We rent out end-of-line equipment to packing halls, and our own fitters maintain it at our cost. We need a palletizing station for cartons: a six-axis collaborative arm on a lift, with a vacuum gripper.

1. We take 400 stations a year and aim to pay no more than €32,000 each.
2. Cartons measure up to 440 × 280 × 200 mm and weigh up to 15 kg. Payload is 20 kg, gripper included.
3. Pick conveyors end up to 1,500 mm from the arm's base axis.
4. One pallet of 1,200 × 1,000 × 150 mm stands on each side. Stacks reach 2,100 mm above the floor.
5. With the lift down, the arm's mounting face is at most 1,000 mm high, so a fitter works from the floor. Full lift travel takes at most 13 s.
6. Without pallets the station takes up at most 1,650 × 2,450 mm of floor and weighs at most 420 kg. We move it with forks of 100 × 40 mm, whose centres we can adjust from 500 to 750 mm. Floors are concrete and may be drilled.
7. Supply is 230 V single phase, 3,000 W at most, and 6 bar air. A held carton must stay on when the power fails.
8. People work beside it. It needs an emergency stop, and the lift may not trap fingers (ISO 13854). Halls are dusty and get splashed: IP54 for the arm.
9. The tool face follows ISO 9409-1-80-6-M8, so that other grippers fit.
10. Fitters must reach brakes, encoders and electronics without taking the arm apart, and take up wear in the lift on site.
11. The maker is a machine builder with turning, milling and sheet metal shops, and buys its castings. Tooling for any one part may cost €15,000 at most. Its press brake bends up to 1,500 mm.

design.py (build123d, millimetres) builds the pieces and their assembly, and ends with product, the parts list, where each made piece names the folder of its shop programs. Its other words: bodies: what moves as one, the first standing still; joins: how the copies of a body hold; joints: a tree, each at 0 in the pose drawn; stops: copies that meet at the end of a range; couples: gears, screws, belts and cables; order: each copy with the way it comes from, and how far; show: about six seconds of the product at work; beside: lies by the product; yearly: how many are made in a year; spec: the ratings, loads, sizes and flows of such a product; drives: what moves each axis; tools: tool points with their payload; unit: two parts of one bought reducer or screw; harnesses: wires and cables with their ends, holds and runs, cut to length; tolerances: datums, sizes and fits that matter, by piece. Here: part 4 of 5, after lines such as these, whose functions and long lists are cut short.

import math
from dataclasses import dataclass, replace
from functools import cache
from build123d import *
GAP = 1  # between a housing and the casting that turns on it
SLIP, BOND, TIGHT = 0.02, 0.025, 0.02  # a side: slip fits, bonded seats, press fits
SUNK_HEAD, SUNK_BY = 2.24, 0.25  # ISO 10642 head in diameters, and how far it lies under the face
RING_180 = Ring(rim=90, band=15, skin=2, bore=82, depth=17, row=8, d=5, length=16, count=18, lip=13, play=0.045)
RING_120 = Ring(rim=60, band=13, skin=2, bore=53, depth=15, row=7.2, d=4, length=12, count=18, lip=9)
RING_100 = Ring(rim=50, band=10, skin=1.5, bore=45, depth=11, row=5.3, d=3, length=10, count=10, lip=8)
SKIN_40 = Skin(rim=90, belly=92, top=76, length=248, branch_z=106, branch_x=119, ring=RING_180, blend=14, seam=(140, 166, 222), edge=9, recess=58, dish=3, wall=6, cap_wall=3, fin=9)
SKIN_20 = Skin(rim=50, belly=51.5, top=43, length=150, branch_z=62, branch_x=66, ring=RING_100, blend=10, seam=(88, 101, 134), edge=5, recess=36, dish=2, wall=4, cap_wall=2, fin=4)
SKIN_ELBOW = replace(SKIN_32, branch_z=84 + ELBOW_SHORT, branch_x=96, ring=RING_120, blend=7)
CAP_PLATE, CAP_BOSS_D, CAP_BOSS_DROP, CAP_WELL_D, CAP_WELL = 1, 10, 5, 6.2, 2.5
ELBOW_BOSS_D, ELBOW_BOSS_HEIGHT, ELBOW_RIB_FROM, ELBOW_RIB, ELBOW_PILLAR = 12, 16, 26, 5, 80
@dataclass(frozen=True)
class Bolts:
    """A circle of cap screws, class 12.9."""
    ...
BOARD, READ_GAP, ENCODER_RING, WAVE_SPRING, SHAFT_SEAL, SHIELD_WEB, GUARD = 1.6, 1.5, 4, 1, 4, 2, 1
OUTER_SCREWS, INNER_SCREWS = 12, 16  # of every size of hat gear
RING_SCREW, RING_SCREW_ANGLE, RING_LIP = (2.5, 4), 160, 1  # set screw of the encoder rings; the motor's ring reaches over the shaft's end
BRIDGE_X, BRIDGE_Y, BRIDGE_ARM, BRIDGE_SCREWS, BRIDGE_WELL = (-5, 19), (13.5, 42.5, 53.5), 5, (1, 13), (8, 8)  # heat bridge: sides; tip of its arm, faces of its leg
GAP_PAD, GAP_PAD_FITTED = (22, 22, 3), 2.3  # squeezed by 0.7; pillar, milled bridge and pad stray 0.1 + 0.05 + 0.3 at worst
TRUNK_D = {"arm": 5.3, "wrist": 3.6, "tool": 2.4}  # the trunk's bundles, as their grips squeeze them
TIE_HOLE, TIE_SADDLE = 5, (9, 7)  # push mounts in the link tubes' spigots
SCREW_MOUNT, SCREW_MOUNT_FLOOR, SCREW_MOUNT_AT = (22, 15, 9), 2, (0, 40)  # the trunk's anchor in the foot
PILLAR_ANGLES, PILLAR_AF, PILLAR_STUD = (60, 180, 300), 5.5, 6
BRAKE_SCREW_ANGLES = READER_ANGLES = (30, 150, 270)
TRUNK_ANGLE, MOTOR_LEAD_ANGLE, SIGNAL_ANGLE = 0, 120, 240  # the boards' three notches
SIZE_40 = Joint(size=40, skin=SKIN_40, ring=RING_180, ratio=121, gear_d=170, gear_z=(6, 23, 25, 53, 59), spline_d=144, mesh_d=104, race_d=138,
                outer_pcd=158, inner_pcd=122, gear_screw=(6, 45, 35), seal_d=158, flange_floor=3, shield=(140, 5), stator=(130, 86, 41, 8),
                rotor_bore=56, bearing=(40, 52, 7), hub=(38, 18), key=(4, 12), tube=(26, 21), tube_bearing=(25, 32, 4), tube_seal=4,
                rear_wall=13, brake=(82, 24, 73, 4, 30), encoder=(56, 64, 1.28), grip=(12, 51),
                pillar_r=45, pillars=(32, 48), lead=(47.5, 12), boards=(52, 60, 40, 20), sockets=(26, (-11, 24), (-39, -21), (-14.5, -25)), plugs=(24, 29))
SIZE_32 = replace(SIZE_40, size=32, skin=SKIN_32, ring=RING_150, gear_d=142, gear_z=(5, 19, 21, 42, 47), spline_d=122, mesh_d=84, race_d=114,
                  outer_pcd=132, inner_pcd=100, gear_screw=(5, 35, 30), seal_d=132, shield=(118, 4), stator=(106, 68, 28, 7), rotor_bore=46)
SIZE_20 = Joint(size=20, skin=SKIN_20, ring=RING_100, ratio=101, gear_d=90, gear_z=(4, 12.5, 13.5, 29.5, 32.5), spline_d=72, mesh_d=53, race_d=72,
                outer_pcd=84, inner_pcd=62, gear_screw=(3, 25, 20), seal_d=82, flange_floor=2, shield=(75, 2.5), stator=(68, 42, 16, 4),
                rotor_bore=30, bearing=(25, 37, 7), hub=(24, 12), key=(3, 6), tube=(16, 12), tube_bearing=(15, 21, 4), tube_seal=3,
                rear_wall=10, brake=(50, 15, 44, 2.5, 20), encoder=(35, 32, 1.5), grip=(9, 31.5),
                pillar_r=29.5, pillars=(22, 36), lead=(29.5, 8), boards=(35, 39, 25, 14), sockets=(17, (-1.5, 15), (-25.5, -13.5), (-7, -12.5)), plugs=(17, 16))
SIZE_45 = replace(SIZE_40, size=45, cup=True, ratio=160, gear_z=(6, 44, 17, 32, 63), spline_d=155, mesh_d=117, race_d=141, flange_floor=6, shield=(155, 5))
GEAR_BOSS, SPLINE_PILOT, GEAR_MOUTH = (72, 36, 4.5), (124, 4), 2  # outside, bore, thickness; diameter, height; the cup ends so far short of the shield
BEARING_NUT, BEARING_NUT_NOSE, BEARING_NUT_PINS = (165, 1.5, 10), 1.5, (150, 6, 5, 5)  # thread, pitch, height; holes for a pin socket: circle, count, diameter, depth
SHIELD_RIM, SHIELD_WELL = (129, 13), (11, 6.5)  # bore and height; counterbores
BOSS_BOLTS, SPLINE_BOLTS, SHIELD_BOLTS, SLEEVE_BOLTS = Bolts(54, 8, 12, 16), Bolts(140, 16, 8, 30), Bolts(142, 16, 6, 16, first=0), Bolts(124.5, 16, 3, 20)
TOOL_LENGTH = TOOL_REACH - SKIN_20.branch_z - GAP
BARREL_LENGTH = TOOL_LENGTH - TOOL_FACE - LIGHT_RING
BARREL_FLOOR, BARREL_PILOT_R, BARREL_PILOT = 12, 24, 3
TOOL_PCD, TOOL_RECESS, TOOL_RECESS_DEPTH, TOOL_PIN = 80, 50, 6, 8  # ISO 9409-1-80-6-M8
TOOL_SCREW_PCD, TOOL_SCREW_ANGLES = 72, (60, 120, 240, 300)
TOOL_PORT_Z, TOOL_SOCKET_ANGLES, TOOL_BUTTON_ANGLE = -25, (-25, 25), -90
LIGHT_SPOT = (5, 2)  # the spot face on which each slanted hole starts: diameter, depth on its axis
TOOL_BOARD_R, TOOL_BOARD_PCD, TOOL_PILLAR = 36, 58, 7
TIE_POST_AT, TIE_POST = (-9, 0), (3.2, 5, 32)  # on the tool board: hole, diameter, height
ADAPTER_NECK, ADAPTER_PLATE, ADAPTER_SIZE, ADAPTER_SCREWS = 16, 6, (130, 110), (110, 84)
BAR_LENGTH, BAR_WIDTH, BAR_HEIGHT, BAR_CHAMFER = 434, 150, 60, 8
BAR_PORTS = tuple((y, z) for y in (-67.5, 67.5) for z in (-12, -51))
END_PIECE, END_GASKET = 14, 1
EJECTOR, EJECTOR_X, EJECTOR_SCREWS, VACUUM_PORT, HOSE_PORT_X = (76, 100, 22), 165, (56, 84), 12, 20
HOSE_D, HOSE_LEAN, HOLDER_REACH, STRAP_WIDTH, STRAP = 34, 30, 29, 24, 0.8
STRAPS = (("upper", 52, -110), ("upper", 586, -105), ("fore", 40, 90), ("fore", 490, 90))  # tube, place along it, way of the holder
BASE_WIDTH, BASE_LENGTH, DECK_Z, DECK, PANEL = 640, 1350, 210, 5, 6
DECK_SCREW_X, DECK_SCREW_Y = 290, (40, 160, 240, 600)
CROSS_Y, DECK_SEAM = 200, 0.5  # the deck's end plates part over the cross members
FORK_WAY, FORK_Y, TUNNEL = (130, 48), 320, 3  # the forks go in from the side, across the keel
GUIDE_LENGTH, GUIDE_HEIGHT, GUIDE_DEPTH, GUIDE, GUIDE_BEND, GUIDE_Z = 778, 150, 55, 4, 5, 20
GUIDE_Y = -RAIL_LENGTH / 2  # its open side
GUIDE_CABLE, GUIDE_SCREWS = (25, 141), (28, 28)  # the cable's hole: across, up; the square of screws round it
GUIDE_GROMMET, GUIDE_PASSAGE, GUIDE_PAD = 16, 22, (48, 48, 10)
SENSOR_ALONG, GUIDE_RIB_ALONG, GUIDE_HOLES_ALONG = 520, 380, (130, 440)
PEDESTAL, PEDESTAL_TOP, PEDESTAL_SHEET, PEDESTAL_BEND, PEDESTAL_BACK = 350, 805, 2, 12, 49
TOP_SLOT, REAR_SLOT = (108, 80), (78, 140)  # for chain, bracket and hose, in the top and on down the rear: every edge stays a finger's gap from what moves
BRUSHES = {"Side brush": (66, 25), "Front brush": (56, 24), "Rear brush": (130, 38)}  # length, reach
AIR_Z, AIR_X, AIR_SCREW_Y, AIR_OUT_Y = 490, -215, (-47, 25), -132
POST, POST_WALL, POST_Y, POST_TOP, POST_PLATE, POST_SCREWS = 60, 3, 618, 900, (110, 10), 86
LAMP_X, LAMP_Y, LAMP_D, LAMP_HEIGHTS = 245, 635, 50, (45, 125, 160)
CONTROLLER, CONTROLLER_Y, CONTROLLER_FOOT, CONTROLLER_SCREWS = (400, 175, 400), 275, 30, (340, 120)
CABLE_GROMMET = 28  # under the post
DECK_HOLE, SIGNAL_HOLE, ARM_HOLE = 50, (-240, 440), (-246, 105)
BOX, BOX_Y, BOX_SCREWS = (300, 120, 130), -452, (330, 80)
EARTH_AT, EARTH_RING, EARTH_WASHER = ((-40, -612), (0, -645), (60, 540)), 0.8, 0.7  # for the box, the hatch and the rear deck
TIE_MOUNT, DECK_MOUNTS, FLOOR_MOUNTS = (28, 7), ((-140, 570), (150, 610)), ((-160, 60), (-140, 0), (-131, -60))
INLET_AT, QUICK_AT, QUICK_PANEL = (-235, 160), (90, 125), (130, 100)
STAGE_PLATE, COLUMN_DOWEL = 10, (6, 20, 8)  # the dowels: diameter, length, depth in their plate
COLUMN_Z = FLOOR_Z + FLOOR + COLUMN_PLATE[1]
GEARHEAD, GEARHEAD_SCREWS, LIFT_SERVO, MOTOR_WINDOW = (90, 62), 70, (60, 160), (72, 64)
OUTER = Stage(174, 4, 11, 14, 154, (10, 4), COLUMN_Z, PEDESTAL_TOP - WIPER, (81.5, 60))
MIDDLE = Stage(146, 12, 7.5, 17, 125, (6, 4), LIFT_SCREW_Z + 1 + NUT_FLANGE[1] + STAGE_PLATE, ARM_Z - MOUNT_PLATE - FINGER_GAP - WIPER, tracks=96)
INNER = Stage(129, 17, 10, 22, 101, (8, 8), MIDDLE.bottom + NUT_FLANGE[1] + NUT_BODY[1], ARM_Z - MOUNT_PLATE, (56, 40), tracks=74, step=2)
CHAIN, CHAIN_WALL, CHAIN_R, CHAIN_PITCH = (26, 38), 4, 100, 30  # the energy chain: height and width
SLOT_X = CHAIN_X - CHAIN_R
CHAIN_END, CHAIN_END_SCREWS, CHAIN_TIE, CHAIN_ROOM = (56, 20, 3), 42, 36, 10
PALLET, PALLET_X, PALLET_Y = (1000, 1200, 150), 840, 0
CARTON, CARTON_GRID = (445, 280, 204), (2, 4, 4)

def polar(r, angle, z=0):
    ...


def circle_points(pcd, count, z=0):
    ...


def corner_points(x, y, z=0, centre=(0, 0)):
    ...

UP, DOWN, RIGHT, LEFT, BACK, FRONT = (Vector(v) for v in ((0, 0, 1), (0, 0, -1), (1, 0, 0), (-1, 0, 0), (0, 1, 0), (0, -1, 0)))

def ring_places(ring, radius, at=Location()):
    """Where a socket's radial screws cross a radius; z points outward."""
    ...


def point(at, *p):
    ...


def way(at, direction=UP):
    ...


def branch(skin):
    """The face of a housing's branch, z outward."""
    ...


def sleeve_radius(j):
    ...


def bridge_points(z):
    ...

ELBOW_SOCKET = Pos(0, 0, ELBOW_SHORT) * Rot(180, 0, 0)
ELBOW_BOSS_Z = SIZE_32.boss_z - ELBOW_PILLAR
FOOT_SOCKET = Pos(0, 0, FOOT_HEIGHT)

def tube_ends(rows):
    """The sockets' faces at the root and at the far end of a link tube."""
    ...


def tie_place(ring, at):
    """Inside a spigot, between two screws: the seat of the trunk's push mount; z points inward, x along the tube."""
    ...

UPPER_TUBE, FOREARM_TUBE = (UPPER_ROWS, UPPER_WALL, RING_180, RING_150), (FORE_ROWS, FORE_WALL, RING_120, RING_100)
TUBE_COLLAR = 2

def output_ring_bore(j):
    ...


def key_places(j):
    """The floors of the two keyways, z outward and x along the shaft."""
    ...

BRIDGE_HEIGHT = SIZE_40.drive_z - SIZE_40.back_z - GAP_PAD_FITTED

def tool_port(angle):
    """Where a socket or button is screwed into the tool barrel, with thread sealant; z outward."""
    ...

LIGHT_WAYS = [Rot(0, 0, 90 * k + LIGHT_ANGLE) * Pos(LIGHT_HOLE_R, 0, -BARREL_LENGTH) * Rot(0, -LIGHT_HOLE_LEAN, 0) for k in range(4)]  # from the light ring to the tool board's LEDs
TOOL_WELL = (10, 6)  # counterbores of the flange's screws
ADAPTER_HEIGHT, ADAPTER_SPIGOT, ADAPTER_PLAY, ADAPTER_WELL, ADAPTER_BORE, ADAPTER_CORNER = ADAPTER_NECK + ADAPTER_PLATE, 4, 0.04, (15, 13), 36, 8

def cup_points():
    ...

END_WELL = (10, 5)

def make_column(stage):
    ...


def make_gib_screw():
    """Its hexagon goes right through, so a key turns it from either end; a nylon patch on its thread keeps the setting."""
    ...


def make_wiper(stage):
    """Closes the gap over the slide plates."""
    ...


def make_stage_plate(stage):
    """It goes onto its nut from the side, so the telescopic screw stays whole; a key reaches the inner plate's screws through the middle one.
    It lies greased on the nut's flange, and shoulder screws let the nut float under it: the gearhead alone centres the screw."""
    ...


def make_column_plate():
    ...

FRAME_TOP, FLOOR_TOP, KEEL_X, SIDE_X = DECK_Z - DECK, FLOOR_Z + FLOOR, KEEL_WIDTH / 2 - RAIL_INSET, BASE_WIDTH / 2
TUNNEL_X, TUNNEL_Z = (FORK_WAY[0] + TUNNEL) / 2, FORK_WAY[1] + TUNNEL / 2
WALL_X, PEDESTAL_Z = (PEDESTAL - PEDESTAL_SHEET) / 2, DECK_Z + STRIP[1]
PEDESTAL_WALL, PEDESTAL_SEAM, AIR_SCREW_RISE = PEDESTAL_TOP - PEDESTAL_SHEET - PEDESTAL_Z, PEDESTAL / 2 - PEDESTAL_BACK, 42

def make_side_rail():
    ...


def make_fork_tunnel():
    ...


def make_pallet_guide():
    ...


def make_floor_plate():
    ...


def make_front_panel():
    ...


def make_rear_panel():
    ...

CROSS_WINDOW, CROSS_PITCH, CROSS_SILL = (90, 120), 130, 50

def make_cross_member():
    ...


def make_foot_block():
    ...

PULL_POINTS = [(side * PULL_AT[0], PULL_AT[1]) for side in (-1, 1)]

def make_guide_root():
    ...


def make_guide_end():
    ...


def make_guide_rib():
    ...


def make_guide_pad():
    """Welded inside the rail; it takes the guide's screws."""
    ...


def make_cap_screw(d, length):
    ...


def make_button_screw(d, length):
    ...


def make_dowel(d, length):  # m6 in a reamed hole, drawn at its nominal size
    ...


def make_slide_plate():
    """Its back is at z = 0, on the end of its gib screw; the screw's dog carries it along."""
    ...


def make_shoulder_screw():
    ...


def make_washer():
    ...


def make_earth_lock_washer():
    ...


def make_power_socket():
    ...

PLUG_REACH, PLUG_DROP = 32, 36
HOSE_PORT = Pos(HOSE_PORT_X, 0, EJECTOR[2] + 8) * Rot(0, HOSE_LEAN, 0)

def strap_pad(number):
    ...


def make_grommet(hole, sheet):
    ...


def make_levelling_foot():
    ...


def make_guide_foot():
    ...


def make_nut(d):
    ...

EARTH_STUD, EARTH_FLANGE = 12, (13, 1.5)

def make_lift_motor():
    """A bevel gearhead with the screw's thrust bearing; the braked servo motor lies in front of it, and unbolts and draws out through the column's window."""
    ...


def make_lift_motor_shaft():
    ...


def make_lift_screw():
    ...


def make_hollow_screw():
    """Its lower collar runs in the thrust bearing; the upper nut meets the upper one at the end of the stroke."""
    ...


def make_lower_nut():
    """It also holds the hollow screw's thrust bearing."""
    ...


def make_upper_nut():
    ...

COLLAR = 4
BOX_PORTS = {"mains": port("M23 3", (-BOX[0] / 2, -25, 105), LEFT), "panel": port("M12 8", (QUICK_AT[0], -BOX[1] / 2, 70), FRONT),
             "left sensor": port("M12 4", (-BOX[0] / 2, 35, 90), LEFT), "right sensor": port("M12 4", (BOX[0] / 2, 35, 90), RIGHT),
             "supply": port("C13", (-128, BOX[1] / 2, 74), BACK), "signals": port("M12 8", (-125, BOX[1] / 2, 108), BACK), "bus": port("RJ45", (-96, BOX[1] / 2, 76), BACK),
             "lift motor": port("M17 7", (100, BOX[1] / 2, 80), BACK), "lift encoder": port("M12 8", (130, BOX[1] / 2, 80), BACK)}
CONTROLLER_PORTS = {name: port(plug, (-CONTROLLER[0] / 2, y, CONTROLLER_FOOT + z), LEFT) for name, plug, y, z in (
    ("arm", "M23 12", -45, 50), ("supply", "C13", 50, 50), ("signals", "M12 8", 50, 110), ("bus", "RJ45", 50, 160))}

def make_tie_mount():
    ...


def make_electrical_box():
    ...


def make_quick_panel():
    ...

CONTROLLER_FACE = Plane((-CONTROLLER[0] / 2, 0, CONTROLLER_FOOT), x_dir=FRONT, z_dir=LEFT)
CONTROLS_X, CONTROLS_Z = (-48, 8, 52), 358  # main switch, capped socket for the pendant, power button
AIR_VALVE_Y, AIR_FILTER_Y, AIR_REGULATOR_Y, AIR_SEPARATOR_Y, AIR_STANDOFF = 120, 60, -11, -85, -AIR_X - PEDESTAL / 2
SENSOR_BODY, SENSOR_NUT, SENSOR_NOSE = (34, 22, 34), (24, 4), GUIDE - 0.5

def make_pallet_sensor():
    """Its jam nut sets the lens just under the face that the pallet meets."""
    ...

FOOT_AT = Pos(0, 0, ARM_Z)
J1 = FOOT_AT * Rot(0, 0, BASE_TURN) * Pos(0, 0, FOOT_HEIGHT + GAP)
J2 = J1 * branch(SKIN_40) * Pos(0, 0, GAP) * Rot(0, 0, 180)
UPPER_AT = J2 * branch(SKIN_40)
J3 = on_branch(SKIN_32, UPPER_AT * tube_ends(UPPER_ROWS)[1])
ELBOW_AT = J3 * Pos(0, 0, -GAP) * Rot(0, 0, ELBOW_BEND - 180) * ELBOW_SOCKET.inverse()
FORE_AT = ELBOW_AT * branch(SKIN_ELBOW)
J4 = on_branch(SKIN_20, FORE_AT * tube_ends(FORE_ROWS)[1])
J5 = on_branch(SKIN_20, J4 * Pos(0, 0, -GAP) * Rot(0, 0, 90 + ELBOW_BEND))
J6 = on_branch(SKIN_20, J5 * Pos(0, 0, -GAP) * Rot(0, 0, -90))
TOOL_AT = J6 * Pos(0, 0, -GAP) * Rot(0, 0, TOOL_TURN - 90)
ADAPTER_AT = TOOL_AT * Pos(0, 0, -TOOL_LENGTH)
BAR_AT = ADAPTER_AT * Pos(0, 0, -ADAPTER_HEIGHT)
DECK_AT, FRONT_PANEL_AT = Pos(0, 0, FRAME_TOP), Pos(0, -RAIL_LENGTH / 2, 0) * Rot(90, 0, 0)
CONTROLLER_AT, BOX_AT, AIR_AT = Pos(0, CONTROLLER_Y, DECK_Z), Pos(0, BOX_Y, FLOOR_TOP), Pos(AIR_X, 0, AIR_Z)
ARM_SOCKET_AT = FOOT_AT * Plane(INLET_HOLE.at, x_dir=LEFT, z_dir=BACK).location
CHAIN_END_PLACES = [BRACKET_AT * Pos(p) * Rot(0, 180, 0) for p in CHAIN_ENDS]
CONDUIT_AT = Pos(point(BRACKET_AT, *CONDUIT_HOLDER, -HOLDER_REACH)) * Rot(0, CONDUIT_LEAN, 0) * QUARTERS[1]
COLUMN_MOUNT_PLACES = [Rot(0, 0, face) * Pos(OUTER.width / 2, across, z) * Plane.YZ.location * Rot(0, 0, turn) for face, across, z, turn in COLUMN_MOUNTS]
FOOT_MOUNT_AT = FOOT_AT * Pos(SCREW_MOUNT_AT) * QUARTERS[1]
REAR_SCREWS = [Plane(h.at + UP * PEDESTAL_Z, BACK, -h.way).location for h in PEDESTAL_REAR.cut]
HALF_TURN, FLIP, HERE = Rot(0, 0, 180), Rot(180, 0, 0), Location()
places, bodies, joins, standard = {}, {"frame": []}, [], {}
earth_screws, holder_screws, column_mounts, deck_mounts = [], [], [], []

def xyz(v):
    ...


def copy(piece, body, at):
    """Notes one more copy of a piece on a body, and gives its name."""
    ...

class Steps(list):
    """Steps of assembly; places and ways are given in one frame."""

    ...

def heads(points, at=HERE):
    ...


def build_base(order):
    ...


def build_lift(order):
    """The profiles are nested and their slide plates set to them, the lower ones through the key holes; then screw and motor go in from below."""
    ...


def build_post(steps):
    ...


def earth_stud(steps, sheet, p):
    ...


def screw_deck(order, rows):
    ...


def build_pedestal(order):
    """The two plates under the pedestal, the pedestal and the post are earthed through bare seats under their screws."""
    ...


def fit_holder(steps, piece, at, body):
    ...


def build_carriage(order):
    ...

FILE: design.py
def close_base(order):
    """The pedestal's rear, the rear deck and the hatch go on when the cables under them are laid."""
    cover = Steps("frame", travel=20)
    sheet = cover.put("Pedestal rear", Pos(0, 0, PEDESTAL_Z))
    slot = Plane((SLOT_X, PEDESTAL / 2 - PEDESTAL_SHEET, PEDESTAL_Z + PEDESTAL_WALL - REAR_SLOT[1] + BRUSHES["Rear brush"][0] / 2), RIGHT, BACK).location
    cover.several("Rear brush", [slot * turn * Pos(-REAR_SLOT[0] / 2, 0) for turn in (HERE, HALF_TURN)], FRONT, glue=sheet)
    order.group("pedestal rear", cover, BACK, 60)
    order.screws("Button", 5, 8, REAR_SCREWS)
    rear, hatch = Steps("frame"), Steps("frame")
    deck, lid = rear.put("Rear deck", DECK_AT), hatch.put("Deck hatch", HALF_TURN * DECK_AT)
    earth_stud(hatch, lid, EARTH_AT[1])
    hatch.several("Hatch pull", [HALF_TURN * DECK_AT * Pos(p) for p in PULL_POINTS], travel=20, snap=lid)
    earth_stud(rear, deck, EARTH_AT[2])
    rear.put("Deck grommet", Pos(*SIGNAL_HOLE, FRAME_TOP), travel=20, snap=deck)
    rear.put("Cable grommet", Pos(0, POST_Y, FRAME_TOP), travel=20, snap=deck)
    deck_mounts.extend(rear.several("Tie mount", [Pos(*p, FRAME_TOP) * FLIP for p in DECK_MOUNTS], DOWN, glue=deck))
    rear.unit([("Controller", "", CONTROLLER_AT), ("Controller terminals", "", CONTROLLER_AT),
               *((f"Controller {part}", "", CONTROLLER_AT * CONTROLLER_FACE.location * Pos(x, CONTROLS_Z)) for part, x in zip(("switch", "socket"), CONTROLS_X))])
    rear.screws("Cap", 6, 16, heads(corner_points(*CONTROLLER_SCREWS, FRAME_TOP, (0, CONTROLLER_Y)), FLIP))
    for side in (1, -1):
        rear.unit([(piece, "", Pos(side * LAMP_X, LAMP_Y, DECK_Z)) for piece in ("Lamp", "Lamp lens")])
    build_post(rear)
    order.group("rear deck", rear)
    order.group("deck hatch", hatch)
    screw_deck(order, DECK_SCREW_Y[2:])


def pillar_points(j, z, angles=PILLAR_ANGLES):
    return [polar(j.pillar_r, a, z) for a in angles]


def build_joint(name, j, at, body, socket, output):
    """One drive, built aside. The housing is on body; the flange goes into socket, on the body output."""
    steps, rotor, n, shared = Steps(body, at, j.skin.length), f"{name} rotor", j.size, "small" if j is SIZE_20 else "large"
    out, motor_at = at.inverse() * socket * Pos(0, 0, GAP), Pos(0, 0, j.back_z - j.kin.back_z)
    d, outer_length, inner_length = j.gear_screw

    def bolt(group, bolts, z, turn=FLIP, frame=HERE, **more):
        group.screws("Cap", bolts.d, bolts.length, [frame * p for p in heads(bolts.points(z), turn)], **more)

    def fit_ring(piece, z, bore, on):
        steps.put(f"{piece} encoder ring {shared}", Pos(0, 0, z), body=on)
        steps.screws("Set", *RING_SCREW, [Rot(0, 0, RING_SCREW_ANGLE) * Pos(bore / 2 - BOND + RING_SCREW[1], 0, z + ENCODER_RING / 2) * Rot(0, 90, 0)], on, (j.encoder[0] - bore) / 2)

    made = {"housing": steps.put(f"Housing {n}")}
    made["stator"] = steps.put(f"Stator {j.kin.size}", motor_at, DOWN, glue=made["housing"])

    def bearing(z):
        return [(f"Bearing inner ring {shared}", rotor, Pos(0, 0, z)), (f"Bearing outer ring {shared}", body, Pos(0, 0, z))]

    spindle = Steps(rotor, at, 120)
    shaft = spindle.put(f"Motor shaft {n}")
    steady = Pos(0, 0, j.shaft_end - j.tube_bearing[2])
    inner, outer = spindle.unit([(f"Tube bearing inner ring {shared}", output, steady), (f"Tube bearing outer ring {shared}", rotor, steady)])
    joins.append([outer, shaft, "press"])  # while the bare shaft stands on the anvil
    made["rotor"] = spindle.put(f"Rotor {j.kin.size}", motor_at, glue=shaft)
    joins.append([spindle.unit(bearing(j.front_bearing_z), DOWN)[0], shaft, "press"])
    spindle.put(f"Tube seal {shared}", Pos(0, 0, j.cam_z + j.tube_seal) * FLIP, DOWN, press=shaft)
    spindle.put(f"Wave spring {shared}", Pos(0, 0, j.front_bearing_z - WAVE_SPRING), DOWN, body)
    shield = spindle.put(f"Bearing shield {n}", side=DOWN, body=body, glue=made["housing"])  # retaining compound, which also seals its rim
    spindle.put(f"Shaft seal {shared}", Pos(0, 0, j.web_z) * FLIP, DOWN, body, press=shield)
    front_key, rear_key = key_places(j)
    spindle.put(f"Key {shared}", front_key, RIGHT, travel=10, press=shaft)
    steps.group(f"{name} motor shaft", spindle, DOWN)
    joins.append([steps.unit(bearing(j.rear_bearing_z))[0], shaft, "press"])
    steps.put(f"Key {shared}", rear_key, RIGHT, rotor, 10, press=shaft)

    rollers = [(f"Roller outer ring {n}", body, HERE), (f"Roller inner ring {n}", output, out)]
    if j.cup:
        bolt(steps, SHIELD_BOLTS, j.gear_z[4] + SHIELD_WELL[1])
        made["rigid spline"] = steps.put(f"Rigid spline {n}", side=DOWN)
        bolt(steps, SPLINE_BOLTS, j.gear_z[1])
        carrier = Steps(output, at, 40)
        sleeve = carrier.put("Bearing sleeve", out)
        joins.append([carrier.unit(rollers, DOWN)[1], sleeve, "glue"])  # retaining compound
        steps.group(f"{name} roller bearing", carrier, DOWN)
        steps.put("Bearing nut", Pos(0, 0, j.gear_z[2] - BEARING_NUT[2]), DOWN)
    else:
        gear = steps.unit([(f"Wave generator {n}", rotor, HERE), (f"Flexspline {n}", body, HERE), (f"Rigid spline {n}", output, out), *rollers], DOWN)
        made |= zip(("cam", "flexspline", "rigid spline"), gear)
        bolt(steps, Bolts(j.outer_pcd, OUTER_SCREWS, d, outer_length), j.gear_z[2])
    steps.put(f"Output seal {j.kin.size}", side=DOWN, press=made["housing"])
    hub = Steps(output, at * out, j.skin.length)
    flange = hub.put(f"Output flange {n}")
    tube = hub.put(f"Cable tube {n}", side=DOWN, glue=flange)
    hub.put(f"Cable guard {shared}", Pos(0, 0, -j.flange_floor - TUBE_COLLAR) * FLIP, DOWN, press=tube)
    if j.cup:  # the shaft centres the wave generator, and is turned by hand while the teeth slide in evenly at both lobes
        hub.put("Centring ring", press=flange)
        hub.put(f"Flexspline {n}")
        bolt(hub, BOSS_BOLTS, j.gear_z[0] + GEAR_BOSS[2], HERE, lock="with thread lock")  # which also keeps the grease in
        made["cam"] = hub.put(f"Wave generator {n}", out.inverse(), body=rotor)
    steps.group(f"{name} output", hub, DOWN)
    joins.append([made["cam"], shaft, "glue"])  # keyed, and locked with retaining compound
    joins.append([inner, tube, "glue"])  # a sliding fit with retaining compound, so no pressing force goes through the balls
    bolt(steps, SLEEVE_BOLTS if j.cup else Bolts(j.inner_pcd, INNER_SCREWS, d, inner_length), -j.flange_floor, frame=out, body=output)

    _, height, pcd, brake_screw, brake_length = j.brake
    made["brake"], _, brake_hub = steps.unit([(f"{part} {j.kin.size}", on, motor_at) for part, on in (("Brake", body), ("Brake disc", rotor), ("Brake hub", rotor))])
    joins.append([brake_hub, shaft, "glue"])  # keyed, and locked against the bearing's inner ring likewise
    steps.screws("Cap", brake_screw, brake_length, heads(polar(pcd / 2, a, j.back_z + height) for a in BRAKE_SCREW_ANGLES))
    fit_ring("Motor", j.motor_ring_z, j.hub[0], rotor)
    steps.pillars(j.pillars[0], pillar_points(j, j.back_z, READER_ANGLES))
    steps.pillars(j.pillars[1], pillar_points(j, j.back_z))
    made["reader"] = steps.put(f"Reader board {shared}", Pos(0, 0, j.reader_z))
    steps.screws("Button", 3, 6, heads(pillar_points(j, j.reader_z + BOARD, READER_ANGLES)))
    fit_ring("Output", j.output_ring_z, output_ring_bore(j), output)
    steps.put(f"Cable guard {shared}", Pos(0, 0, j.tube_end), body=output, press=tube)
    if j is not SIZE_20:
        bridge = steps.put("Heat bridge", Pos(0, 0, j.back_z))
        steps.screws("Cap", 4, 45, heads(bridge_points(j.back_z + BRIDGE_HEIGHT - BRIDGE_WELL[1])), sunk=BRIDGE_WELL[1])
        steps.put("Gap pad", Pos(sum(BRIDGE_X) / 2, BRIDGE_Y[0] + GAP_PAD[1] / 2, j.back_z + BRIDGE_HEIGHT), glue=bridge)  # self-adhesive
    board, *bundles = BOARDS[name]
    made["drive"] = steps.put(f"Drive board {board}", Pos(0, 0, j.drive_z))
    made["grips"] = [steps.put(f"Trunk grip {bundle}", Pos(x, 0, j.drive_z), travel=20, snap=made["drive"]) for bundle, x in zip(bundles, (j.grip[1], 0))]
    made["pillars"] = steps.pillars(j.cap_pillar, pillar_points(j, j.drive_z + BOARD))
    return steps, made


def build_tool_end():
    steps, floor = Steps("tool", TOOL_AT, 80), BARREL_FLOOR - BARREL_LENGTH
    barrel_ = steps.put("Tool barrel")
    for at in LIGHT_WAYS:
        steps.put("Light pipe", at * Pos(0, 0, LIGHT_SPOT[1]), way(at, DOWN), travel=25, glue=barrel_)
    face = Steps("tool", TOOL_AT * Pos(0, 0, -BARREL_LENGTH), 20)
    face.put("Light ring", glue=face.put("Tool flange"))  # bedded in clear silicone, which seals it
    steps.group("tool flange", face, DOWN)
    steps.screws("Cap", 5, 16, heads((polar(TOOL_SCREW_PCD / 2, a, TOOL_WELL[1] - TOOL_LENGTH) for a in TOOL_SCREW_ANGLES), FLIP))
    steps.pillars(TOOL_PILLAR, [polar(TOOL_BOARD_PCD / 2, 90 * k, floor) for k in range(4)])
    board = steps.put("Tool board", Pos(0, 0, floor + TOOL_PILLAR))
    steps.put("Tie post", Pos(*TIE_POST_AT, floor + TOOL_PILLAR), snap=board)
    steps.screws("Button", 3, 6, heads(polar(TOOL_BOARD_PCD / 2, 90 * k, floor + TOOL_PILLAR + BOARD) for k in range(4)))
    for piece, angle in (*(("Tool socket", a) for a in TOOL_SOCKET_ANGLES), ("Guide button", TOOL_BUTTON_ANGLE)):
        steps.put(piece, tool_port(angle), polar(1, angle))
    return steps


def build_gripper(order):
    adapter = Steps("tool", ADAPTER_AT, 30)
    neck_ = adapter.put("Gripper adapter")
    adapter.put("Dowel 8x16", Pos(polar(TOOL_PCD / 2, 0, -10)), press=neck_)
    order.group("gripper adapter", adapter, DOWN, 30)
    order.screws("Cap", 8, 20, [ADAPTER_AT * p for p in heads(circle_points(TOOL_PCD, 6, ADAPTER_WELL[1] - ADAPTER_HEIGHT), FLIP)], "tool")
    bar = Steps("tool", BAR_AT, 40)
    bar.put("Gripper bar")
    for turn in (HERE, HALF_TURN):
        end = turn * Pos(BAR_LENGTH / 2, 0) * Plane.YZ.location
        bar.put("Gripper gasket", end, way(end))
        bar.put("Gripper end", end * Pos(0, 0, 0.8 * END_GASKET), way(end))
        bar.screws("Cap", 5, 20, [end * Pos(y, z, 0.8 * END_GASKET + END_PIECE - END_WELL[1]) for y, z in BAR_PORTS])
    bar.several("Suction cup", heads(cup_points()), DOWN)
    bar.put("Ejector seal", Pos(EJECTOR_X, 0, 0.78))
    bar.put("Ejector", Pos(EJECTOR_X, 0))
    bar.screws("Cap", 6, 30, heads(corner_points(*EJECTOR_SCREWS, EJECTOR[2], (EJECTOR_X, 0))))
    order.group("gripper", bar, DOWN, 60)
    order.screws("Cap", 6, 16, [ADAPTER_AT * Pos(p) for p in corner_points(*ADAPTER_SCREWS, -ADAPTER_NECK)], "tool")


def strap_place(number):
    tube, z, angle = STRAPS[number]
    return (UPPER_AT if tube == "upper" else FORE_AT) * Pos(0, 0, z) * Rot(0, 0, angle)


def holder_place(number):
    return strap_place(number) * Pos(strap_pad(number) + HOLDER_REACH, 0)

# name: size, place, the housing's body, the socket that takes its flange, the socket's body
DRIVES = {"J1": (SIZE_40, J1, "shoulder", FOOT_AT * FOOT_SOCKET, "carriage"), "J2": (SIZE_45, J2, "upper arm", J1 * branch(SKIN_40), "shoulder"),
          "J3": (SIZE_32, J3, "upper arm", ELBOW_AT * ELBOW_SOCKET, "forearm"), "J4": (SIZE_20, J4, "forearm", J5 * branch(SKIN_20), "wrist 1"),
          "J5": (SIZE_20, J5, "wrist 1", J6 * branch(SKIN_20), "wrist 2"), "J6": (SIZE_20, J6, "wrist 2", TOOL_AT, "tool")}
# name: its drive board, the trunk through its branch, the trunk along its axis
BOARDS = {"J1": ("large", "arm", "arm"), "J2": ("large", "arm", "arm"), "J3": ("elbow", "arm", "wrist"),
          "J4": ("small", "wrist", "wrist"), "J5": ("small", "wrist", "wrist"), "J6": ("last", "wrist", "tool")}
STRAP_NAMES = ("Shoulder strap", "Upper arm strap", "Elbow strap", "Wrist strap")
inside = {}  # the copies in each drive, by their role


def build_arm(order):
    def screw_socket(ring, at, body, reach=0):
        order.screws("Sunk", ring.d, ring.length, ring_places(ring, ring.rim - ring.skin - SUNK_BY, at), body, ring.band + reach)
        order.append({"put": [band := copy(f"Band {2 * ring.rim}", body, at)], "in_place": "opened"})  # a closed ring, stretched over the screws
        return band

    def mount_drive(name, side):
        steps, inside[name] = build_joint(name, *DRIVES[name])
        order.group(name, steps, side, 40)
        return inside[name]["housing"]

    def mount_tube(piece, sizes, at, body):
        link, (rows, _, *rings) = Steps(body, at, 10), sizes
        tube = link.put(piece)
        for spot in map(tie_place, rings, tube_ends(rows)):
            link.put("Push mount", spot, way(spot), press=tube)
        order.group(piece.lower(), link, way(at), 40)

    def seat(band, casting):
        joins.append([band, casting, "press"])  # it grips by its own stretch

    casting = "Foot-1"
    for name in ("J1", "J2"):
        j, at, _, socket, output = DRIVES[name]
        housing = mount_drive(name, way(at))
        seat(screw_socket(j.ring, socket, output), casting)
        casting = housing
    mount_tube("Upper tube", UPPER_TUBE, UPPER_AT, "upper arm")
    seat(screw_socket(RING_180, UPPER_AT, "upper arm"), casting)
    for name in ("J3", "J4", "J5", "J6"):
        j, at, body, socket, output = DRIVES[name]
        housing = mount_drive(name, way(at, LEFT))
        seat(screw_socket(j.skin.ring, at * branch(j.skin), body, j.skin.length), housing)  # with a long bit, past the housings
        if name == "J3":
            elbow = Steps(output, ELBOW_AT, 120)
            casting = elbow.put("Elbow")
            inside["elbow"] = {"pillars": elbow.pillars(ELBOW_PILLAR, pillar_points(j, ELBOW_BOSS_Z))}
            order.group("elbow", elbow, way(ELBOW_AT), 40)
            seat(screw_socket(j.ring, socket, output), casting)
            mount_tube("Forearm tube", FOREARM_TUBE, FORE_AT, output)
            seat(screw_socket(RING_120, FORE_AT, output), casting)
    order.group("tool end", build_tool_end(), DOWN, 40)
    seat(screw_socket(RING_100, TOOL_AT, "tool"), "Tool barrel-1")
    for j, at, body, *_ in (*DRIVES.values(), (SIZE_32, ELBOW_AT, "forearm")):
        floor = j.skin.length - j.skin.dish
        order.put(f"Cap gasket {j.kin.size}", at, way(at), body, 120)
        cap = order.put(f"Cap {j.kin.size}", at, way(at), body, 120)
        order.screws("Button", 3, 8, [at * Pos(p) for p in pillar_points(j, floor - CAP_WELL)], body, CAP_WELL + j.skin.dish)
        order.put(f"Cap plate {j.kin.size}", at * Pos(0, 0, floor), way(at), body, 20, glue=cap)  # self-adhesive; it is peeled off to reach the screws
    build_gripper(order)
    for number, piece in enumerate(STRAP_NAMES):
        body, tube = ("upper arm", "Upper tube-1") if STRAPS[number][0] == "upper" else ("forearm", "Forearm tube-1")
        strap = copy(piece, body, strap_place(number))
        order.append({"put": [strap], "in_place": "opened"})
        joins.append([strap, tube, "clamp"])
        fit_holder(order, "Slide ring" if number in (1, 2) else "Hose holder", holder_place(number), body)


def load_pallets(order):
    pallet, _ = order.several("Pallet", [Pos(side * PALLET_X, PALLET_Y) for side in (1, -1)], BACK, travel=1300)
    spots = GridLocations(*CARTON[:2], *CARTON_GRID[:2]).local_locations
    below = [pallet] * len(spots)
    for layer in range(CARTON_GRID[2]):
        cartons = order.several("Carton", [Pos(PALLET_X, PALLET_Y, PALLET[2] + layer * CARTON[2]) * p for p in spots], travel=50)
        joins.extend([carton, under, "rests"] for carton, under in zip(cartons, below))
        below = cartons


order = Steps("frame")
for stage_of_work in (build_base, build_lift, build_pedestal, build_carriage, close_base, build_arm, load_pallets):
    stage_of_work(order)


# ================================================================ wiring
# Rails: 230 V 13 A from the mains socket to the 16 A fuse of the electrical box, and through its 10 A fuse to the controller, 9 A.
#   48 V 20 A, 60 A at peak, from the controller through the arm cable and the trunk to the drive boards of J1, J2 and J3; on through the 10 A fuse of J3's board
#   to the wrist, and through the 2 A fuse of J6's board to the tool board. The controller's chopper and resistor take the braking energy and hold the rail under 54 V.
#   48 V 10 A from the box to the lift motor. 24 V from the controller to the lamps, from the box to the sensors, from the tool board to the ejector.
# Each joint's motor, brake and two encoders are plugged into the connectors J3, J4 and J5 of its own drive board, which chops the 48 V for the brake
#   behind a 1.5 A fuse. The bus runs in two pairs beside the supply, in and out by the connectors J1 and J2. The trunk is gripped on both sides of each joint,
#   and lies in a loose coil at those that make full turns. Its plugs have ten pins, eight behind the 10 A fuse and six behind the 2 A fuse, so no swap passes a fuse.
# The lift's motor, brake and encoder go to its drive in the box. The stop switch opens both safety inputs of the controller, which ramps the axes down,
#   lets the brakes close, and then cuts the arm's 48 V and, through the signal cable, the lift drive (stop category 1). The ejector sucks on without current.
CUT = {"motor 40": [135], "motor 32": [135], "motor 20": [100], "brake 40": [100], "brake 32": [100], "brake 20": [78], "encoders 40": [50], "encoders 32": [50], "encoders 20": [45],
       "Foot trunk": [60, 1080, 70], "Shoulder trunk": [70, 1080, 70], "Upper arm trunk": [70, 175, 630, 135, 70], "Forearm trunk": [75, 325, 605, 90, 42],
       "Wrist 1 trunk": [50, 660, 44], "Wrist 2 trunk": [50, 660, 44], "Tool trunk": [50, 480, 22], "tool socket": [28], "Guide button": [31], "Ejector cable": [115],
       "Mains": [220], "Earth": [90], "deck earth": [300], "pallet sensor": [850], "Quick panel": [100], "Lift motor": [245], "Lift encoder": [300],
       "Controller supply": [430, 645], "Controller signals": [380, 795], "Controller bus": [330, 930], "right lamp": [135, 300], "left lamp": [280], "stop": [870], "terminals": [645],
       "arm feed": [515, 182, 182], "air feed": [185, 305], "riser": [345], "chain": [1370], "arm plug": [222], "conduit": [168, 1120, 1610, 945]}  # free lengths of each run
# With its coils the trunk twists, at a full turn of the joint, 330 degrees a metre at J1 and J2, 550 at J4 and J5 and 750 at J6; in palletizing, 140, 190 and 220.
COILS = {"foot": (48, -45, 2.25, (18, 60)), "shoulder": (44, 215, 2.625, (-24, -11)), "wrist": (23, 215, 3, (-15, -6)), "tool": (23, 60, 2.125, (-17, -10))}  # radius, first angle, turns, heights
harnesses = []


def run(name, *stations):
    """Ends, holds and points in turn, with the free length after each end or hold."""
    lengths, via = iter(CUT.get(name, ())), []
    for station in stations:
        via += [station, next(lengths, 0)] if isinstance(station, str) else [xyz(Vector(station))]
    return via[:-1]


def harness(name, after, a, b, stations, cut="", cover="", **more):
    holds = {f"h{k}": hold for k, hold in enumerate((s for s in stations if isinstance(s, dict)), 1)}
    names = iter(holds)
    via = run(cut or name, "a", *(next(names) if isinstance(s, dict) else s for s in stations), "b")
    harnesses.append({"name": name, "after": after, "ends": {"a": a, "b": b}, "holds": holds, "runs": [{"via": via, "cover": cover} if cover else via], **more})


def end(on, by, at, out, frame=HERE, row=None, **more):
    return {"on": on, "by": by, "at": xyz(point(frame, Vector(at))), "out": xyz(way(frame, out)), **({"row": xyz(way(frame, row))} if row else {}), **more}


def on_board(board, ref, threaded=False, **more):
    return {"board": board, "ref": ref, **({"fitted_in_place": True} if threaded else {}), **more}


def plugged(unit, name, **more):
    frame, (plug, at, out) = (BOX_AT, BOX_PORTS[name]) if unit == "Electrical box" else (CONTROLLER_AT, CONTROLLER_PORTS[name])
    return end(f"{unit}-1", plug, at + out * COLLAR, out, frame, UP if "exit" in more else UP.cross(out), **more)


def tie(to, at, along):
    return {"tie": to, "at": xyz(Vector(at)), "along": xyz(along)}


def tied(mount, at, height):
    """A tie over a mount's saddle; the bundle lies along the mount's x."""
    return tie(mount, point(at, 0, 0, height), way(at, RIGHT))


def gripped(by, at, **more):
    return {"by": by, "at": xyz(at.position), "along": xyz(way(at)), **more}


def cable(kind, d, cores, ends="ab", pins=(), far_pins=()):
    """Cores (net, colour, amps) take the pins of both ends in turn, unless these are given."""
    in_turn = range(1, len(cores) + 1)
    return {"kind": kind, "d": d, "from": ends[0], "to": ends[1],
            "cores": [[net, str(near), str(far), colour, amps] for (net, colour, amps), near, far in zip(cores, pins or in_turn, far_pins or pins or in_turn)]}


def wires(size, amps, nets, colours):
    return [[net, f"a.{k}", f"b.{k}", f"{size} {colour}", amps] for k, (net, colour) in enumerate(zip(nets.split(), colours.split()), 1)]


def arch(j, socket, r, angle, plug):
    """From a plug on the drive board over to a notch or to the middle hole."""
    start, over = Vector(socket), polar(r, angle)
    top = UP * (j.drive_z + BOARD + plug)
    return [(start + over) / 2 + top + UP * (over - start).length / 2, over + top, over + UP * j.drive_z]


def wire_joint(name):
    (j, at, *_), copies_ = DRIVES[name], inside[name]
    after, drive, notch, small = copies_["pillars"][-1], copies_["drive"], j.lead[0] + 2, j is SIZE_20

    def led(*points):
        return [point(at, p) for p in points[::-1]]

    harness(f"{name} motor", after, end(copies_["stator"], "lead", polar(j.lead[0], MOTOR_LEAD_ANGLE, j.wall_z - 2), UP, at, pitch=0), on_board(drive, "J3", True),
            led(*arch(j, j.sockets[1], notch, MOTOR_LEAD_ANGLE, j.plugs[1]), polar(j.lead[0], MOTOR_LEAD_ANGLE, j.back_z)), f"motor {j.kin.size}",
            wires=wires("AWG20 PTFE", 5, "U V W", "red white black") if small else wires("AWG12 PTFE", 15.5, "U V W " * 2, "red white black " * 2))
    harness(f"{name} brake", after, end(copies_["brake"], "lead", polar(j.brake[0] / 2, SIGNAL_ANGLE - 8, j.back_z + 0.6 * j.brake[1]), polar(1, SIGNAL_ANGLE - 8), at), on_board(drive, "J4"),
            led(*arch(j, j.sockets[2], j.boards[1] - 2, SIGNAL_ANGLE - 5, 9), polar(j.boards[0] + 4, SIGNAL_ANGLE - 8, j.reader_z - 2)), f"brake {j.kin.size}",
            wires=wires("AWG24 PTFE", 0.8, "+48V_AUX BRAKE", "red blue"))
    harness(f"{name} encoders", after, on_board(copies_["reader"], "J1"), on_board(drive, "J5"), led(*arch(j, j.sockets[3], j.boards[0] - 3.5, SIGNAL_ANGLE, 8)[:2]), f"encoders {j.kin.size}", "twisted",
            wires=wires("AWG28 PTFE", 0.1, "+5V GND MA1 SLO1 MA2 SLO2", "red black yellow green white blue"))


def through_joint(name):
    j, at, *_ = DRIVES[name]
    return [*(point(at, p) for p in arch(j, (-j.sockets[0], 0), 0, 0, j.plugs[0])[:2]), gripped(inside[name]["grips"][1], at * Pos(0, 0, j.drive_z + BOARD / 2)),
            point(at, 0, 0, j.wall_z), point(at, 0, 0, -j.flange_floor - 4)]


def coil(at, radius, start, turns, heights):
    """Loose turns about a joint's axis, from an angle; they take up its travel by bending, and spare the straight stretch its twist."""
    count = round(8 * abs(turns))
    return [point(at, polar(radius, start + 360 * turns * k / count, heights[0] + (heights[1] - heights[0]) * k / count)) for k in range(count + 1)]


def branch_coil(name):
    """Between the motor's sleeve and the next joint's flange, inside the circle of its screws."""
    j, at, *_ = DRIVES[name]
    return coil(at * branch(j.skin), *COILS["wrist" if j is SIZE_20 else "shoulder"])


def through_branch(name):
    j, at, *_ = DRIVES[name]
    notch, clear = j.grip[1], sleeve_radius(j) + 7
    return [*(point(at, p) for p in arch(j, (j.sockets[0], 0), notch, TRUNK_ANGLE, j.plugs[0])[:2]), gripped(inside[name]["grips"][0], at * Pos(notch, 0, j.drive_z + BOARD / 2)),
            *(point(at, x, 0, z) for x, z in ((notch + 3, j.reader_z - 5), (clear, j.back_z + 1), (clear + 12, j.skin.branch_z + 2)))]


def through_tube(first, bundle):
    """Tied at both ends of a link tube, the trunk runs straight through its waist."""
    return [tied(f"Push mount-{k}", places["Push mount"][k - 1], TIE_SADDLE[1] + TRUNK_D[bundle] / 2 + 0.4) for k in (first, first + 1)]


def trunk_pins(cores):
    """The pins of a trunk socket with so many supply cores; the arm's socket and the controller's are numbered as the largest."""
    nets = [*["+48V"] * cores, "TXP", "TXN", *["GND"] * cores, "RXP", "RXN"]
    return {net: [k for k, other in enumerate(nets, 1) if other == net] for net in nets}


def trunk(name, after, a, b, stations, sides, amps, cover="", rail="+48V"):
    """Supply and bus between two sockets; sides gives each one's port."""
    cores, size, pair, d = (3, "AWG18", 0.08, 1.4) if amps > 8 else (2, "AWG20", 0.05, 1.1) if amps > 1 else (1, "AWG24", 0, 0)
    pins = trunk_pins(cores)
    supply = [[net, f"a.{k}", f"b.{k}", f"{size} PTFE flex {colour}", round(amps / cores, 1)]
              for net, row, colour in ((rail, "+48V", "red"), ("GND", "GND", "black")) for k in pins[row]]
    pairs = [{"kind": f"2x{pair} twisted pair robot cable", "d": d, "from": "a", "to": "b",
              "cores": [[f"{sides[0]}_{here}{sign}>{sides[1]}_{there}{sign}", str(*pins[here + sign]), str(*pins[there + sign]), (colour, "white")[k], 0.02] for k, sign in enumerate("PN")]}
             for here, there, colour in (("TX", "RX", "orange"), ("RX", "TX", "green"))]
    if cores == 1:  # the thinnest run: fine single wires, twisted together
        harness(name, after, a, b, stations, cover="twisted", wires=supply + [[net, f"a.{p}", f"b.{q}", f"AWG28 PTFE flex {colour}", load] for pair in pairs for net, p, q, colour, load in pair["cores"]])
    else:
        harness(name, after, a, b, stations, cover=cover, wires=supply, cables=pairs)


TOOL_NETS, TOOL_COLOURS = "485A 485B DI2 DI1 +24V DO2 DO1 GND", "white brown green yellow grey pink blue red"


def wire_arm():
    def branch_plug(name, **more):
        return on_board(inside[name]["drive"], "J1", True, keyed="by its reach", **more)

    def joint_plug(name, **more):
        return on_board(inside[name]["drive"], "J2", True, keyed="by its reach", **more)

    for name in DRIVES:
        wire_joint(name)
    trunk("Foot trunk", "Arm socket-1", end("Arm socket-1", "lead", DOWN * 14, DOWN, ARM_SOCKET_AT, pitch=0), joint_plug("J1", after="@J1"),
          [tied("Screw mount-1", FOOT_MOUNT_AT, SCREW_MOUNT[2] + TRUNK_D["arm"] / 2 + 0.2), point(FOOT_AT, 4, -20, 14), *coil(FOOT_AT, *COILS["foot"]), point(FOOT_AT, 0, 25, 80), *through_joint("J1")[::-1]], "AB", 20)
    trunk("Shoulder trunk", "@J2", branch_plug("J1"), joint_plug("J2"), [*through_branch("J1")[:-1], *branch_coil("J1"), *through_joint("J2")[::-1]], "AB", 18)
    trunk("Upper arm trunk", "Push mount-2", branch_plug("J2", after="@upper tube"), branch_plug("J3", after="@J3"),
          [*through_branch("J2")[:-1], *through_tube(1, "arm"), *through_branch("J3")[-2::-1]], "AA", 12, "braid")
    trunk("Forearm trunk", "Push mount-4", joint_plug("J3", after="@forearm tube"), branch_plug("J4", after="@J4"),
          [*through_joint("J3"), point(ELBOW_AT, 16, 0, SKIN_ELBOW.branch_z - 16), *through_tube(3, "wrist"), *through_branch("J4")[-2::-1]], "BA", 6, "braid", "+48V_ON>+48V")
    trunk("Wrist 1 trunk", "@J5", joint_plug("J4"), branch_plug("J5"), [*through_joint("J4"), *branch_coil("J5")[::-1], *through_branch("J5")[-2::-1]], "BA", 4)
    trunk("Wrist 2 trunk", "@J6", joint_plug("J5"), branch_plug("J6"), [*through_joint("J5"), *branch_coil("J6")[::-1], *through_branch("J6")[-2::-1]], "BA", 2.5)
    post = places["Tie post"][0]
    trunk("Tool trunk", "Guide button-1", on_board(inside["J6"]["drive"], "J2", True, after="@tool end"), on_board("Tool board-1", "J1"),
          [*through_joint("J6"), *coil(TOOL_AT, *COILS["tool"]), tie("Tie post-1", point(post, (TIE_POST[1] + TRUNK_D["tool"]) / 2 + 0.1, 0, TIE_POST[2] - 2), way(post, FRONT))], "BA", 0.7, rail="+48V_ON>+48V")
    for k, angle in enumerate(TOOL_SOCKET_ANGLES, 1):
        harness(f"Tool socket {k}", "Guide button-1", end(f"Tool socket-{k}", "lead", DOWN * 10, DOWN, TOOL_AT * tool_port(angle), pitch=0), on_board("Tool board-1", f"J{k + 1}", True, keyed="wired alike"),
                [point(TOOL_AT, polar(24, angle, TOOL_PORT_Z))], "tool socket", wires=wires("AWG28 PTFE", 0.5, TOOL_NETS, TOOL_COLOURS))
    harness("Guide button", "Guide button-1", end("Guide button-1", "lead", DOWN * 10, DOWN, TOOL_AT * tool_port(TOOL_BUTTON_ANGLE)), on_board("Tool board-1", "J4"),
            [point(TOOL_AT, polar(22, TOOL_BUTTON_ANGLE, TOOL_PORT_Z))], wires=wires("AWG28 PTFE", 0.01, "BUTTON GND", "white black"))
    ejector = BAR_AT * Pos(EJECTOR_X, 0, EJECTOR[2])
    harness("Ejector cable", "@gripper", end("Tool socket-1", "M8 8", UP * 5, UP, TOOL_AT * tool_port(TOOL_SOCKET_ANGLES[0])), end("Ejector-1", "lead", (-12, -36, 0), UP, ejector),
            [point(ejector, -42, -46, 50)], cables=[cable("8x0.14 cable", 4.8, [(*core, 0.3) for core in zip(TOOL_NETS.split(), TOOL_COLOURS.split())])])


UNDER_DECK, OVER_TUNNEL = 150, FLOOR_TOP + FORK_WAY[1] + TUNNEL + 10
M12_PINS = (1, 3, 4)  # IEC 60947-5-2: brown feed, blue 0 V, black output


def wire_base():
    box, mains = "Electrical box", lambda amps: [("L", "brown", amps), ("N", "blue", amps), ("PE", "green-yellow", 0)]
    harness("Mains", "Mains socket-1", end("Mains socket-1", "lead", (*INLET_AT, PANEL - 14), DOWN, FRONT_PANEL_AT), plugged(box, "mains", fitted_in_place=True), [(-262, BOX_Y - 75, UNDER_DECK)], cables=[cable("3x2.5 cable", 8.5, mains(13))])
    earth, outs = wires("2.5 mm2", 0, "PE", "green-yellow"), (BACK, BACK, FRONT)
    rings = [end(screw_, "ring M6", (*p, FLOOR_TOP + EARTH_WASHER), out, row=UP) for screw_, p, out in zip(earth_screws, EARTH_AT, outs)]
    harness("Earth", earth_screws[-1], end(f"{box}-1", "ferrule", (EARTH_AT[0][0], -BOX[1] / 2, 20), FRONT, BOX_AT), rings[0], [], wires=earth)
    for k, group in enumerate(("deck hatch", "rear deck"), 1):
        harness(f"Earth of the {group}", earth_screws[-1], rings[k], end(f"Earth stud-{k}", "ring M6", (*EARTH_AT[k], FRAME_TOP - EARTH_FLANGE[1] - EARTH_WASHER), outs[k], row=DOWN),
                [Vector(*EARTH_AT[k], (FLOOR_TOP + FRAME_TOP) / 2) + outs[k] * 115], "deck earth", wires=earth)
    for k, (hand, out) in enumerate((("right", RIGHT), ("left", LEFT)), 1):
        y, z = GUIDE_Y + GUIDE_CABLE[0], GUIDE_Z + GUIDE_HEIGHT / 2
        way_in = [(SIDE_X + GUIDE_RIB_ALONG - 10, y, z), (SIDE_X + 50, y, GUIDE_CABLE[1]), (SIDE_X - 20, y, GUIDE_CABLE[1]), (280, y + 50, UNDER_DECK), (280, BOX_Y - 20, 130)]
        harness(f"Pallet sensor {k}", f"Pallet sensor-{k}", end(f"Pallet sensor-{k}", "lead", (out.X * (SIDE_X + PANEL + SENSOR_ALONG - SENSOR_BODY[0] / 2), y, z), -out), plugged(box, f"{hand} sensor", fitted_in_place=True),
                [(out.X * x, y, z) for x, y, z in way_in], "pallet sensor", cables=[cable("3x0.25 cable", 4.3, [("+24V", "brown", 0.05), ("0V", "blue", 0.05), ("PALLET", "black", 0.01)], pins=M12_PINS)])
    signals = lambda nets: [(*core, 0.2) for core in zip(nets.split(), TOOL_COLOURS.split())]
    harness("Quick panel", "Quick panel-1", end("Quick panel-1", "lead", (*QUICK_AT, PANEL - 24), DOWN, FRONT_PANEL_AT), plugged(box, "panel"), [],
            cables=[cable("8x0.25 cable", 6.3, signals("+24V 0V IN1 IN2 IN3 IN4 OUT1 OUT2"))])
    lift = {"motor": cable("5x1.5 screened cable", 9, [*((phase, "black", 10) for phase in "UVW"), ("BRAKE+", "red", 0.5), ("BRAKE-", "blue", 0.5)]),
            "encoder": cable("6x0.14 screened cable", 5.5, signals("+5V 0V A+ A- B+ B-"))}
    for (name, kind), y in zip(lift.items(), (-135, -112)):
        harness(f"Lift {name}", "@lift", end("Lift motor-1", "lead", (LIFT_SERVO[0] / 2, y, COLUMN_Z + 40), RIGHT), plugged(box, f"lift {name}"),
                [(BOX_PORTS[f"lift {name}"][1].X, -CROSS_Y - 15, OVER_TUNNEL + 5)], cables=[kind])
    links = {"supply": cable("3x1.5 cable", 7.1, mains(9)), "signals": cable("8x0.25 screened cable", 6.8, signals("STO1 STO1R STO2 STO2R LEFT RIGHT READY 0V")),
             "bus": {"kind": "Cat6", "d": 5.8, "from": "a", "to": "b"}}
    for k, (name, kind) in enumerate(links.items()):
        hole, x, z = Vector(SIGNAL_HOLE) + polar(13, 250 - 90 * k), 20 * (k - 1) - CROSS_PITCH, DECK_Z + CONTROLLER_PORTS[name][1].Z
        harness(f"Controller {name}", "@lift", plugged(box, name), plugged("Controller", name, after="@rear deck"),
                [(x, TUNNEL_X - FORK_Y, OVER_TUNNEL + 5), tie(f"Tie mount-{k + 1}", (*FLOOR_MOUNTS[k], FLOOR_TOP + TIE_MOUNT[1] + kind["d"] / 2), BACK),
                 (x - 20, FORK_Y - TUNNEL_X, OVER_TUNNEL), (x - 55, 370, 122), hole + UP * (FRAME_TOP - 5), hole + UP * (DECK_Z + 15), (-290, hole.Y - 50, z - 8)], cables=[kind])
    mounts = {f"m{k}": tie(mount, (*p, FRAME_TOP - TIE_MOUNT[1] - radius), LEFT) for k, mount, p, radius in zip((1, 2), deck_mounts, DECK_MOUNTS, (4.8, 2.1))}
    lamp = lambda hand: [(f"LAMP_{hand}", "brown", 0.1), ("0V", "blue", 0.1)]
    harnesses.append({"name": "Lamps and stop", "after": "@post head", "holds": mounts,
                      "ends": {"r": end("Lamp-1", "M12 4", (LAMP_X, LAMP_Y, DECK_Z - 14), DOWN), "l": end("Lamp-2", "M12 4", (-LAMP_X, LAMP_Y, DECK_Z - 14), DOWN),
                               "s": end("Stop switch-1", "lead", (0, POST_Y, POST_TOP + POST_WALL - 36), DOWN),
                               "c": end("Controller terminals-1", "pluggable 3.81 8", (14, 243, 12), UP, CONTROLLER_AT * CONTROLLER_FACE.location, BACK, fitted_in_place=True)},
                      "runs": [run("right lamp", "r", (215, 628, 135), "m2", "m1"), run("left lamp", "l", (-205, LAMP_Y, 130), (-85, 610, 170), "m1"),
                               run("stop", "s", (0, POST_Y, FRAME_TOP), (-40, 595, 160), "m1"),
                               {"via": run("terminals", "m1", (-215, 520, UNDER_DECK), *(Vector(SIGNAL_HOLE) + polar(11, -20, z) for z in (FRAME_TOP - 5, 330)), (-275, 330, 470), "c"), "cover": "braid"}],
                      "cables": [cable("4x0.25 cable", 4.7, signals("STOP1 STOP1R STOP2 STOP2R"), "sc"), cable("2x0.25 cable", 4, lamp("R"), "rc", M12_PINS, (5, 6)), cable("2x0.25 cable", 4, lamp("L"), "lc", M12_PINS, (7, 8))]})


def dress_arm():
    """Arm cable and air hose cross the lift in the energy chain; from the carriage on, the hose lies in its conduit, with a loop for J1 behind the shoulder."""
    kinds = {"+48V": ("+48V", "red 1 mm2", 6.7), "GND": ("GND", "black 1 mm2", 6.7),
             **{net: (f"A_{net}", f"{colour} 0.14 mm2", 0.02) for net, colour in (("TXP", "orange"), ("TXN", "white"), ("RXP", "green"), ("RXN", "yellow"))}}
    cores, pins = zip(*((kinds[net], pin) for net, row in trunk_pins(3).items() for pin in row))
    first, *rings, last = map(holder_place, range(len(STRAPS)))
    holds = {**{f"t{k}": tied(mount, at, TIE_MOUNT[1] + 5.5) for k, (mount, at) in enumerate(zip(column_mounts, COLUMN_MOUNT_PLACES), 1)},
             **{name: tie(f"Chain end-{k}", point(at, 0, CHAIN_TIE, CHAIN[1] / 2), DOWN) for k, (name, at) in enumerate(zip(("fixed", "moving"), CHAIN_END_PLACES), 1)},
             "h1": gripped("Hose holder-1", CONDUIT_AT), **{f"h{k}": gripped(f"Hose holder-{k}", at, after=holder_screws[-1]) for k, at in enumerate((first, last), 2)}}
    harnesses.append({"name": "Arm cable and air hose", "after": "Energy chain-1", "holds": holds,
                      "ends": {"c": plugged("Controller", "arm", exit=xyz(FRONT), after="@rear deck", fitted_in_place=True),
                               "s": end("Arm socket-1", "M23 12", (PLUG_DROP, 0, PLUG_REACH), RIGHT, ARM_SOCKET_AT, drawn="Arm plug-1", after="Arm plug-1"),
                               "a": end("Air unit-1", "fitting", (AIR_STANDOFF + 8, AIR_OUT_Y, 0), RIGHT, AIR_AT),
                               "e": end("Ejector-1", "fitting", (0, 0, 0), UP, BAR_AT * Pos(EJECTOR_X, 0) * HOSE_PORT, after=holder_screws[-1])},
                      "runs": [run("arm feed", "c", (*ARM_HOLE, DECK_Z), (-185, 104, 135), (-85, 104, 135), (-22, 103, 190), "t1", "t2", "t3"),
                               run("air feed", "a", (-112, -85, 465), "t4", (-106, 80, 452), (-58, 112, 510), "t3"), run("riser", "t3", (-12, 103, 685), (37, 123, 745), "fixed"),
                               {"via": run("chain", "fixed", "moving"), "chain": True}, run("arm plug", "moving", (-95, 138, 875), "s"),
                               {"via": run("conduit", "moving", "h1", (-40, 190, 965), (40, 300, 1010), (120, 470, 1040), (250, 490, 1050), (300, 360, 1070), (262, 200, 1160),
                                           "h2", *(point(rings[0], 0, 0, z) for z in (-150, -50, 0, 35)), (205, 150, 1910), (130, 150, 1960), (65, 115, 2010), (50, 30, 2035),
                                           *(point(rings[1], 0, 0, z) for z in (-50, 0, 50, 150)), "h3",
                                           (290, -750, 2160), (530, -835, 2227), (604, -835, 2116), (525, -830, 1960), "e"), "cover": "conduit 25"}],
                      "cables": [cable("6x1 screened robot cable with two twisted pairs", 10.5, cores, "cs", pins), {"kind": "PU hose 10x6.5", "d": 10, "from": "a", "to": "e"}]})


for stage_of_work in (wire_arm, wire_base, dress_arm):
    stage_of_work()


def copies(name, piece):
    return [place * piece for place in places[name]]


if __name__ == "__main__":
    assembly = Compound(children=[
        *copies("Floor plate", make_floor_plate()),  # Floor plate
        *copies("Cross member", make_cross_member()),  # Cross member
        *copies("Fork tunnel", make_fork_tunnel()),  # Fork tunnel
        *copies("Side rail", make_side_rail()),  # Side rail
        *copies("Foot block", make_foot_block()),  # Foot block
        *copies("Guide pad", make_guide_pad()),  # Guide pad
        *copies("Front panel", make_front_panel()),  # Front panel
        *copies("Rear panel", make_rear_panel()),  # Rear panel
        *copies("Levelling foot", make_levelling_foot()),  # Levelling foot
        *copies("Lock nut", make_nut(16)),  # Lock nut
        *copies("Tie mount", make_tie_mount()),  # Tie mount
        *copies("Electrical box", make_electrical_box()),  # Electrical box
        *copies("Cap screw M6x12", make_cap_screw(6, 12)),  # Cap screw M6x12
        *copies("Earth lock washer", make_earth_lock_washer()),  # Earth lock washer
        *copies("Cap screw M6x10", make_cap_screw(6, 10)),  # Cap screw M6x10
        *copies("Mains socket", make_power_socket()),  # Mains socket
        *copies("Quick panel", make_quick_panel()),  # Quick panel
        *copies("Button screw M5x10", make_button_screw(5, 10)),  # Button screw M5x10
        *copies("Pallet guide", make_pallet_guide()),  # Pallet guide
        *copies("Guide root", make_guide_root()),  # Guide root
        *copies("Guide end", make_guide_end()),  # Guide end
        *copies("Guide rib", make_guide_rib()),  # Guide rib
        *copies("Guide grommet", make_grommet(GUIDE_GROMMET, PANEL)),  # Guide grommet
        *copies("Guide foot", make_guide_foot()),  # Guide foot
        *copies("Guide foot nut", make_nut(10)),  # Guide foot nut
        *copies("Cap screw M8x20", make_cap_screw(8, 20)),  # Cap screw M8x20
        *copies("Pallet sensor", make_pallet_sensor()),  # Pallet sensor
        *copies("Inner column", make_column(INNER)),  # Inner column

        *copies("Inner stage plate", make_stage_plate(INNER)),  # Inner stage plate
        *copies("Cap screw M8x30", make_cap_screw(8, 30)),  # Cap screw M8x30
        *copies("Cap screw M6x25", make_cap_screw(6, 25)),  # Cap screw M6x25
        *copies("Upper nut", make_upper_nut()),  # Upper nut
        *copies("Cap screw M6x20", make_cap_screw(6, 20)),  # Cap screw M6x20
        *copies("Middle column", make_column(MIDDLE)),  # Middle column
        *copies("Middle stage plate", make_stage_plate(MIDDLE)),  # Middle stage plate
        *copies("Cap screw M6x45", make_cap_screw(6, 45)),  # Cap screw M6x45
        *copies("Lower nut", make_lower_nut()),  # Lower nut
        *copies("Hollow screw", make_hollow_screw()),  # Hollow screw
        *copies("Washer M8", make_washer()),  # Washer M8
        *copies("Shoulder screw", make_shoulder_screw()),  # Shoulder screw
        *copies("Slide plate", make_slide_plate()),  # Slide plate
        *copies("Gib screw", make_gib_screw()),  # Gib screw
        *copies("Middle wiper", make_wiper(MIDDLE)),  # Middle wiper
        *copies("Column plate", make_column_plate()),  # Column plate
        *copies("Lift motor", make_lift_motor()),  # Lift motor
        *copies("Lift motor shaft", make_lift_motor_shaft()),  # Lift motor shaft
        *copies("Lift screw", make_lift_screw()),  # Lift screw
        *copies("Outer column", make_column(OUTER)),  # Outer column
        *copies("Cable grommet", make_grommet(CABLE_GROMMET, DECK)),  # Cable grommet
        *copies("Dowel 6x20", make_dowel(*COLUMN_DOWEL[:2])),  # Dowel 6x20
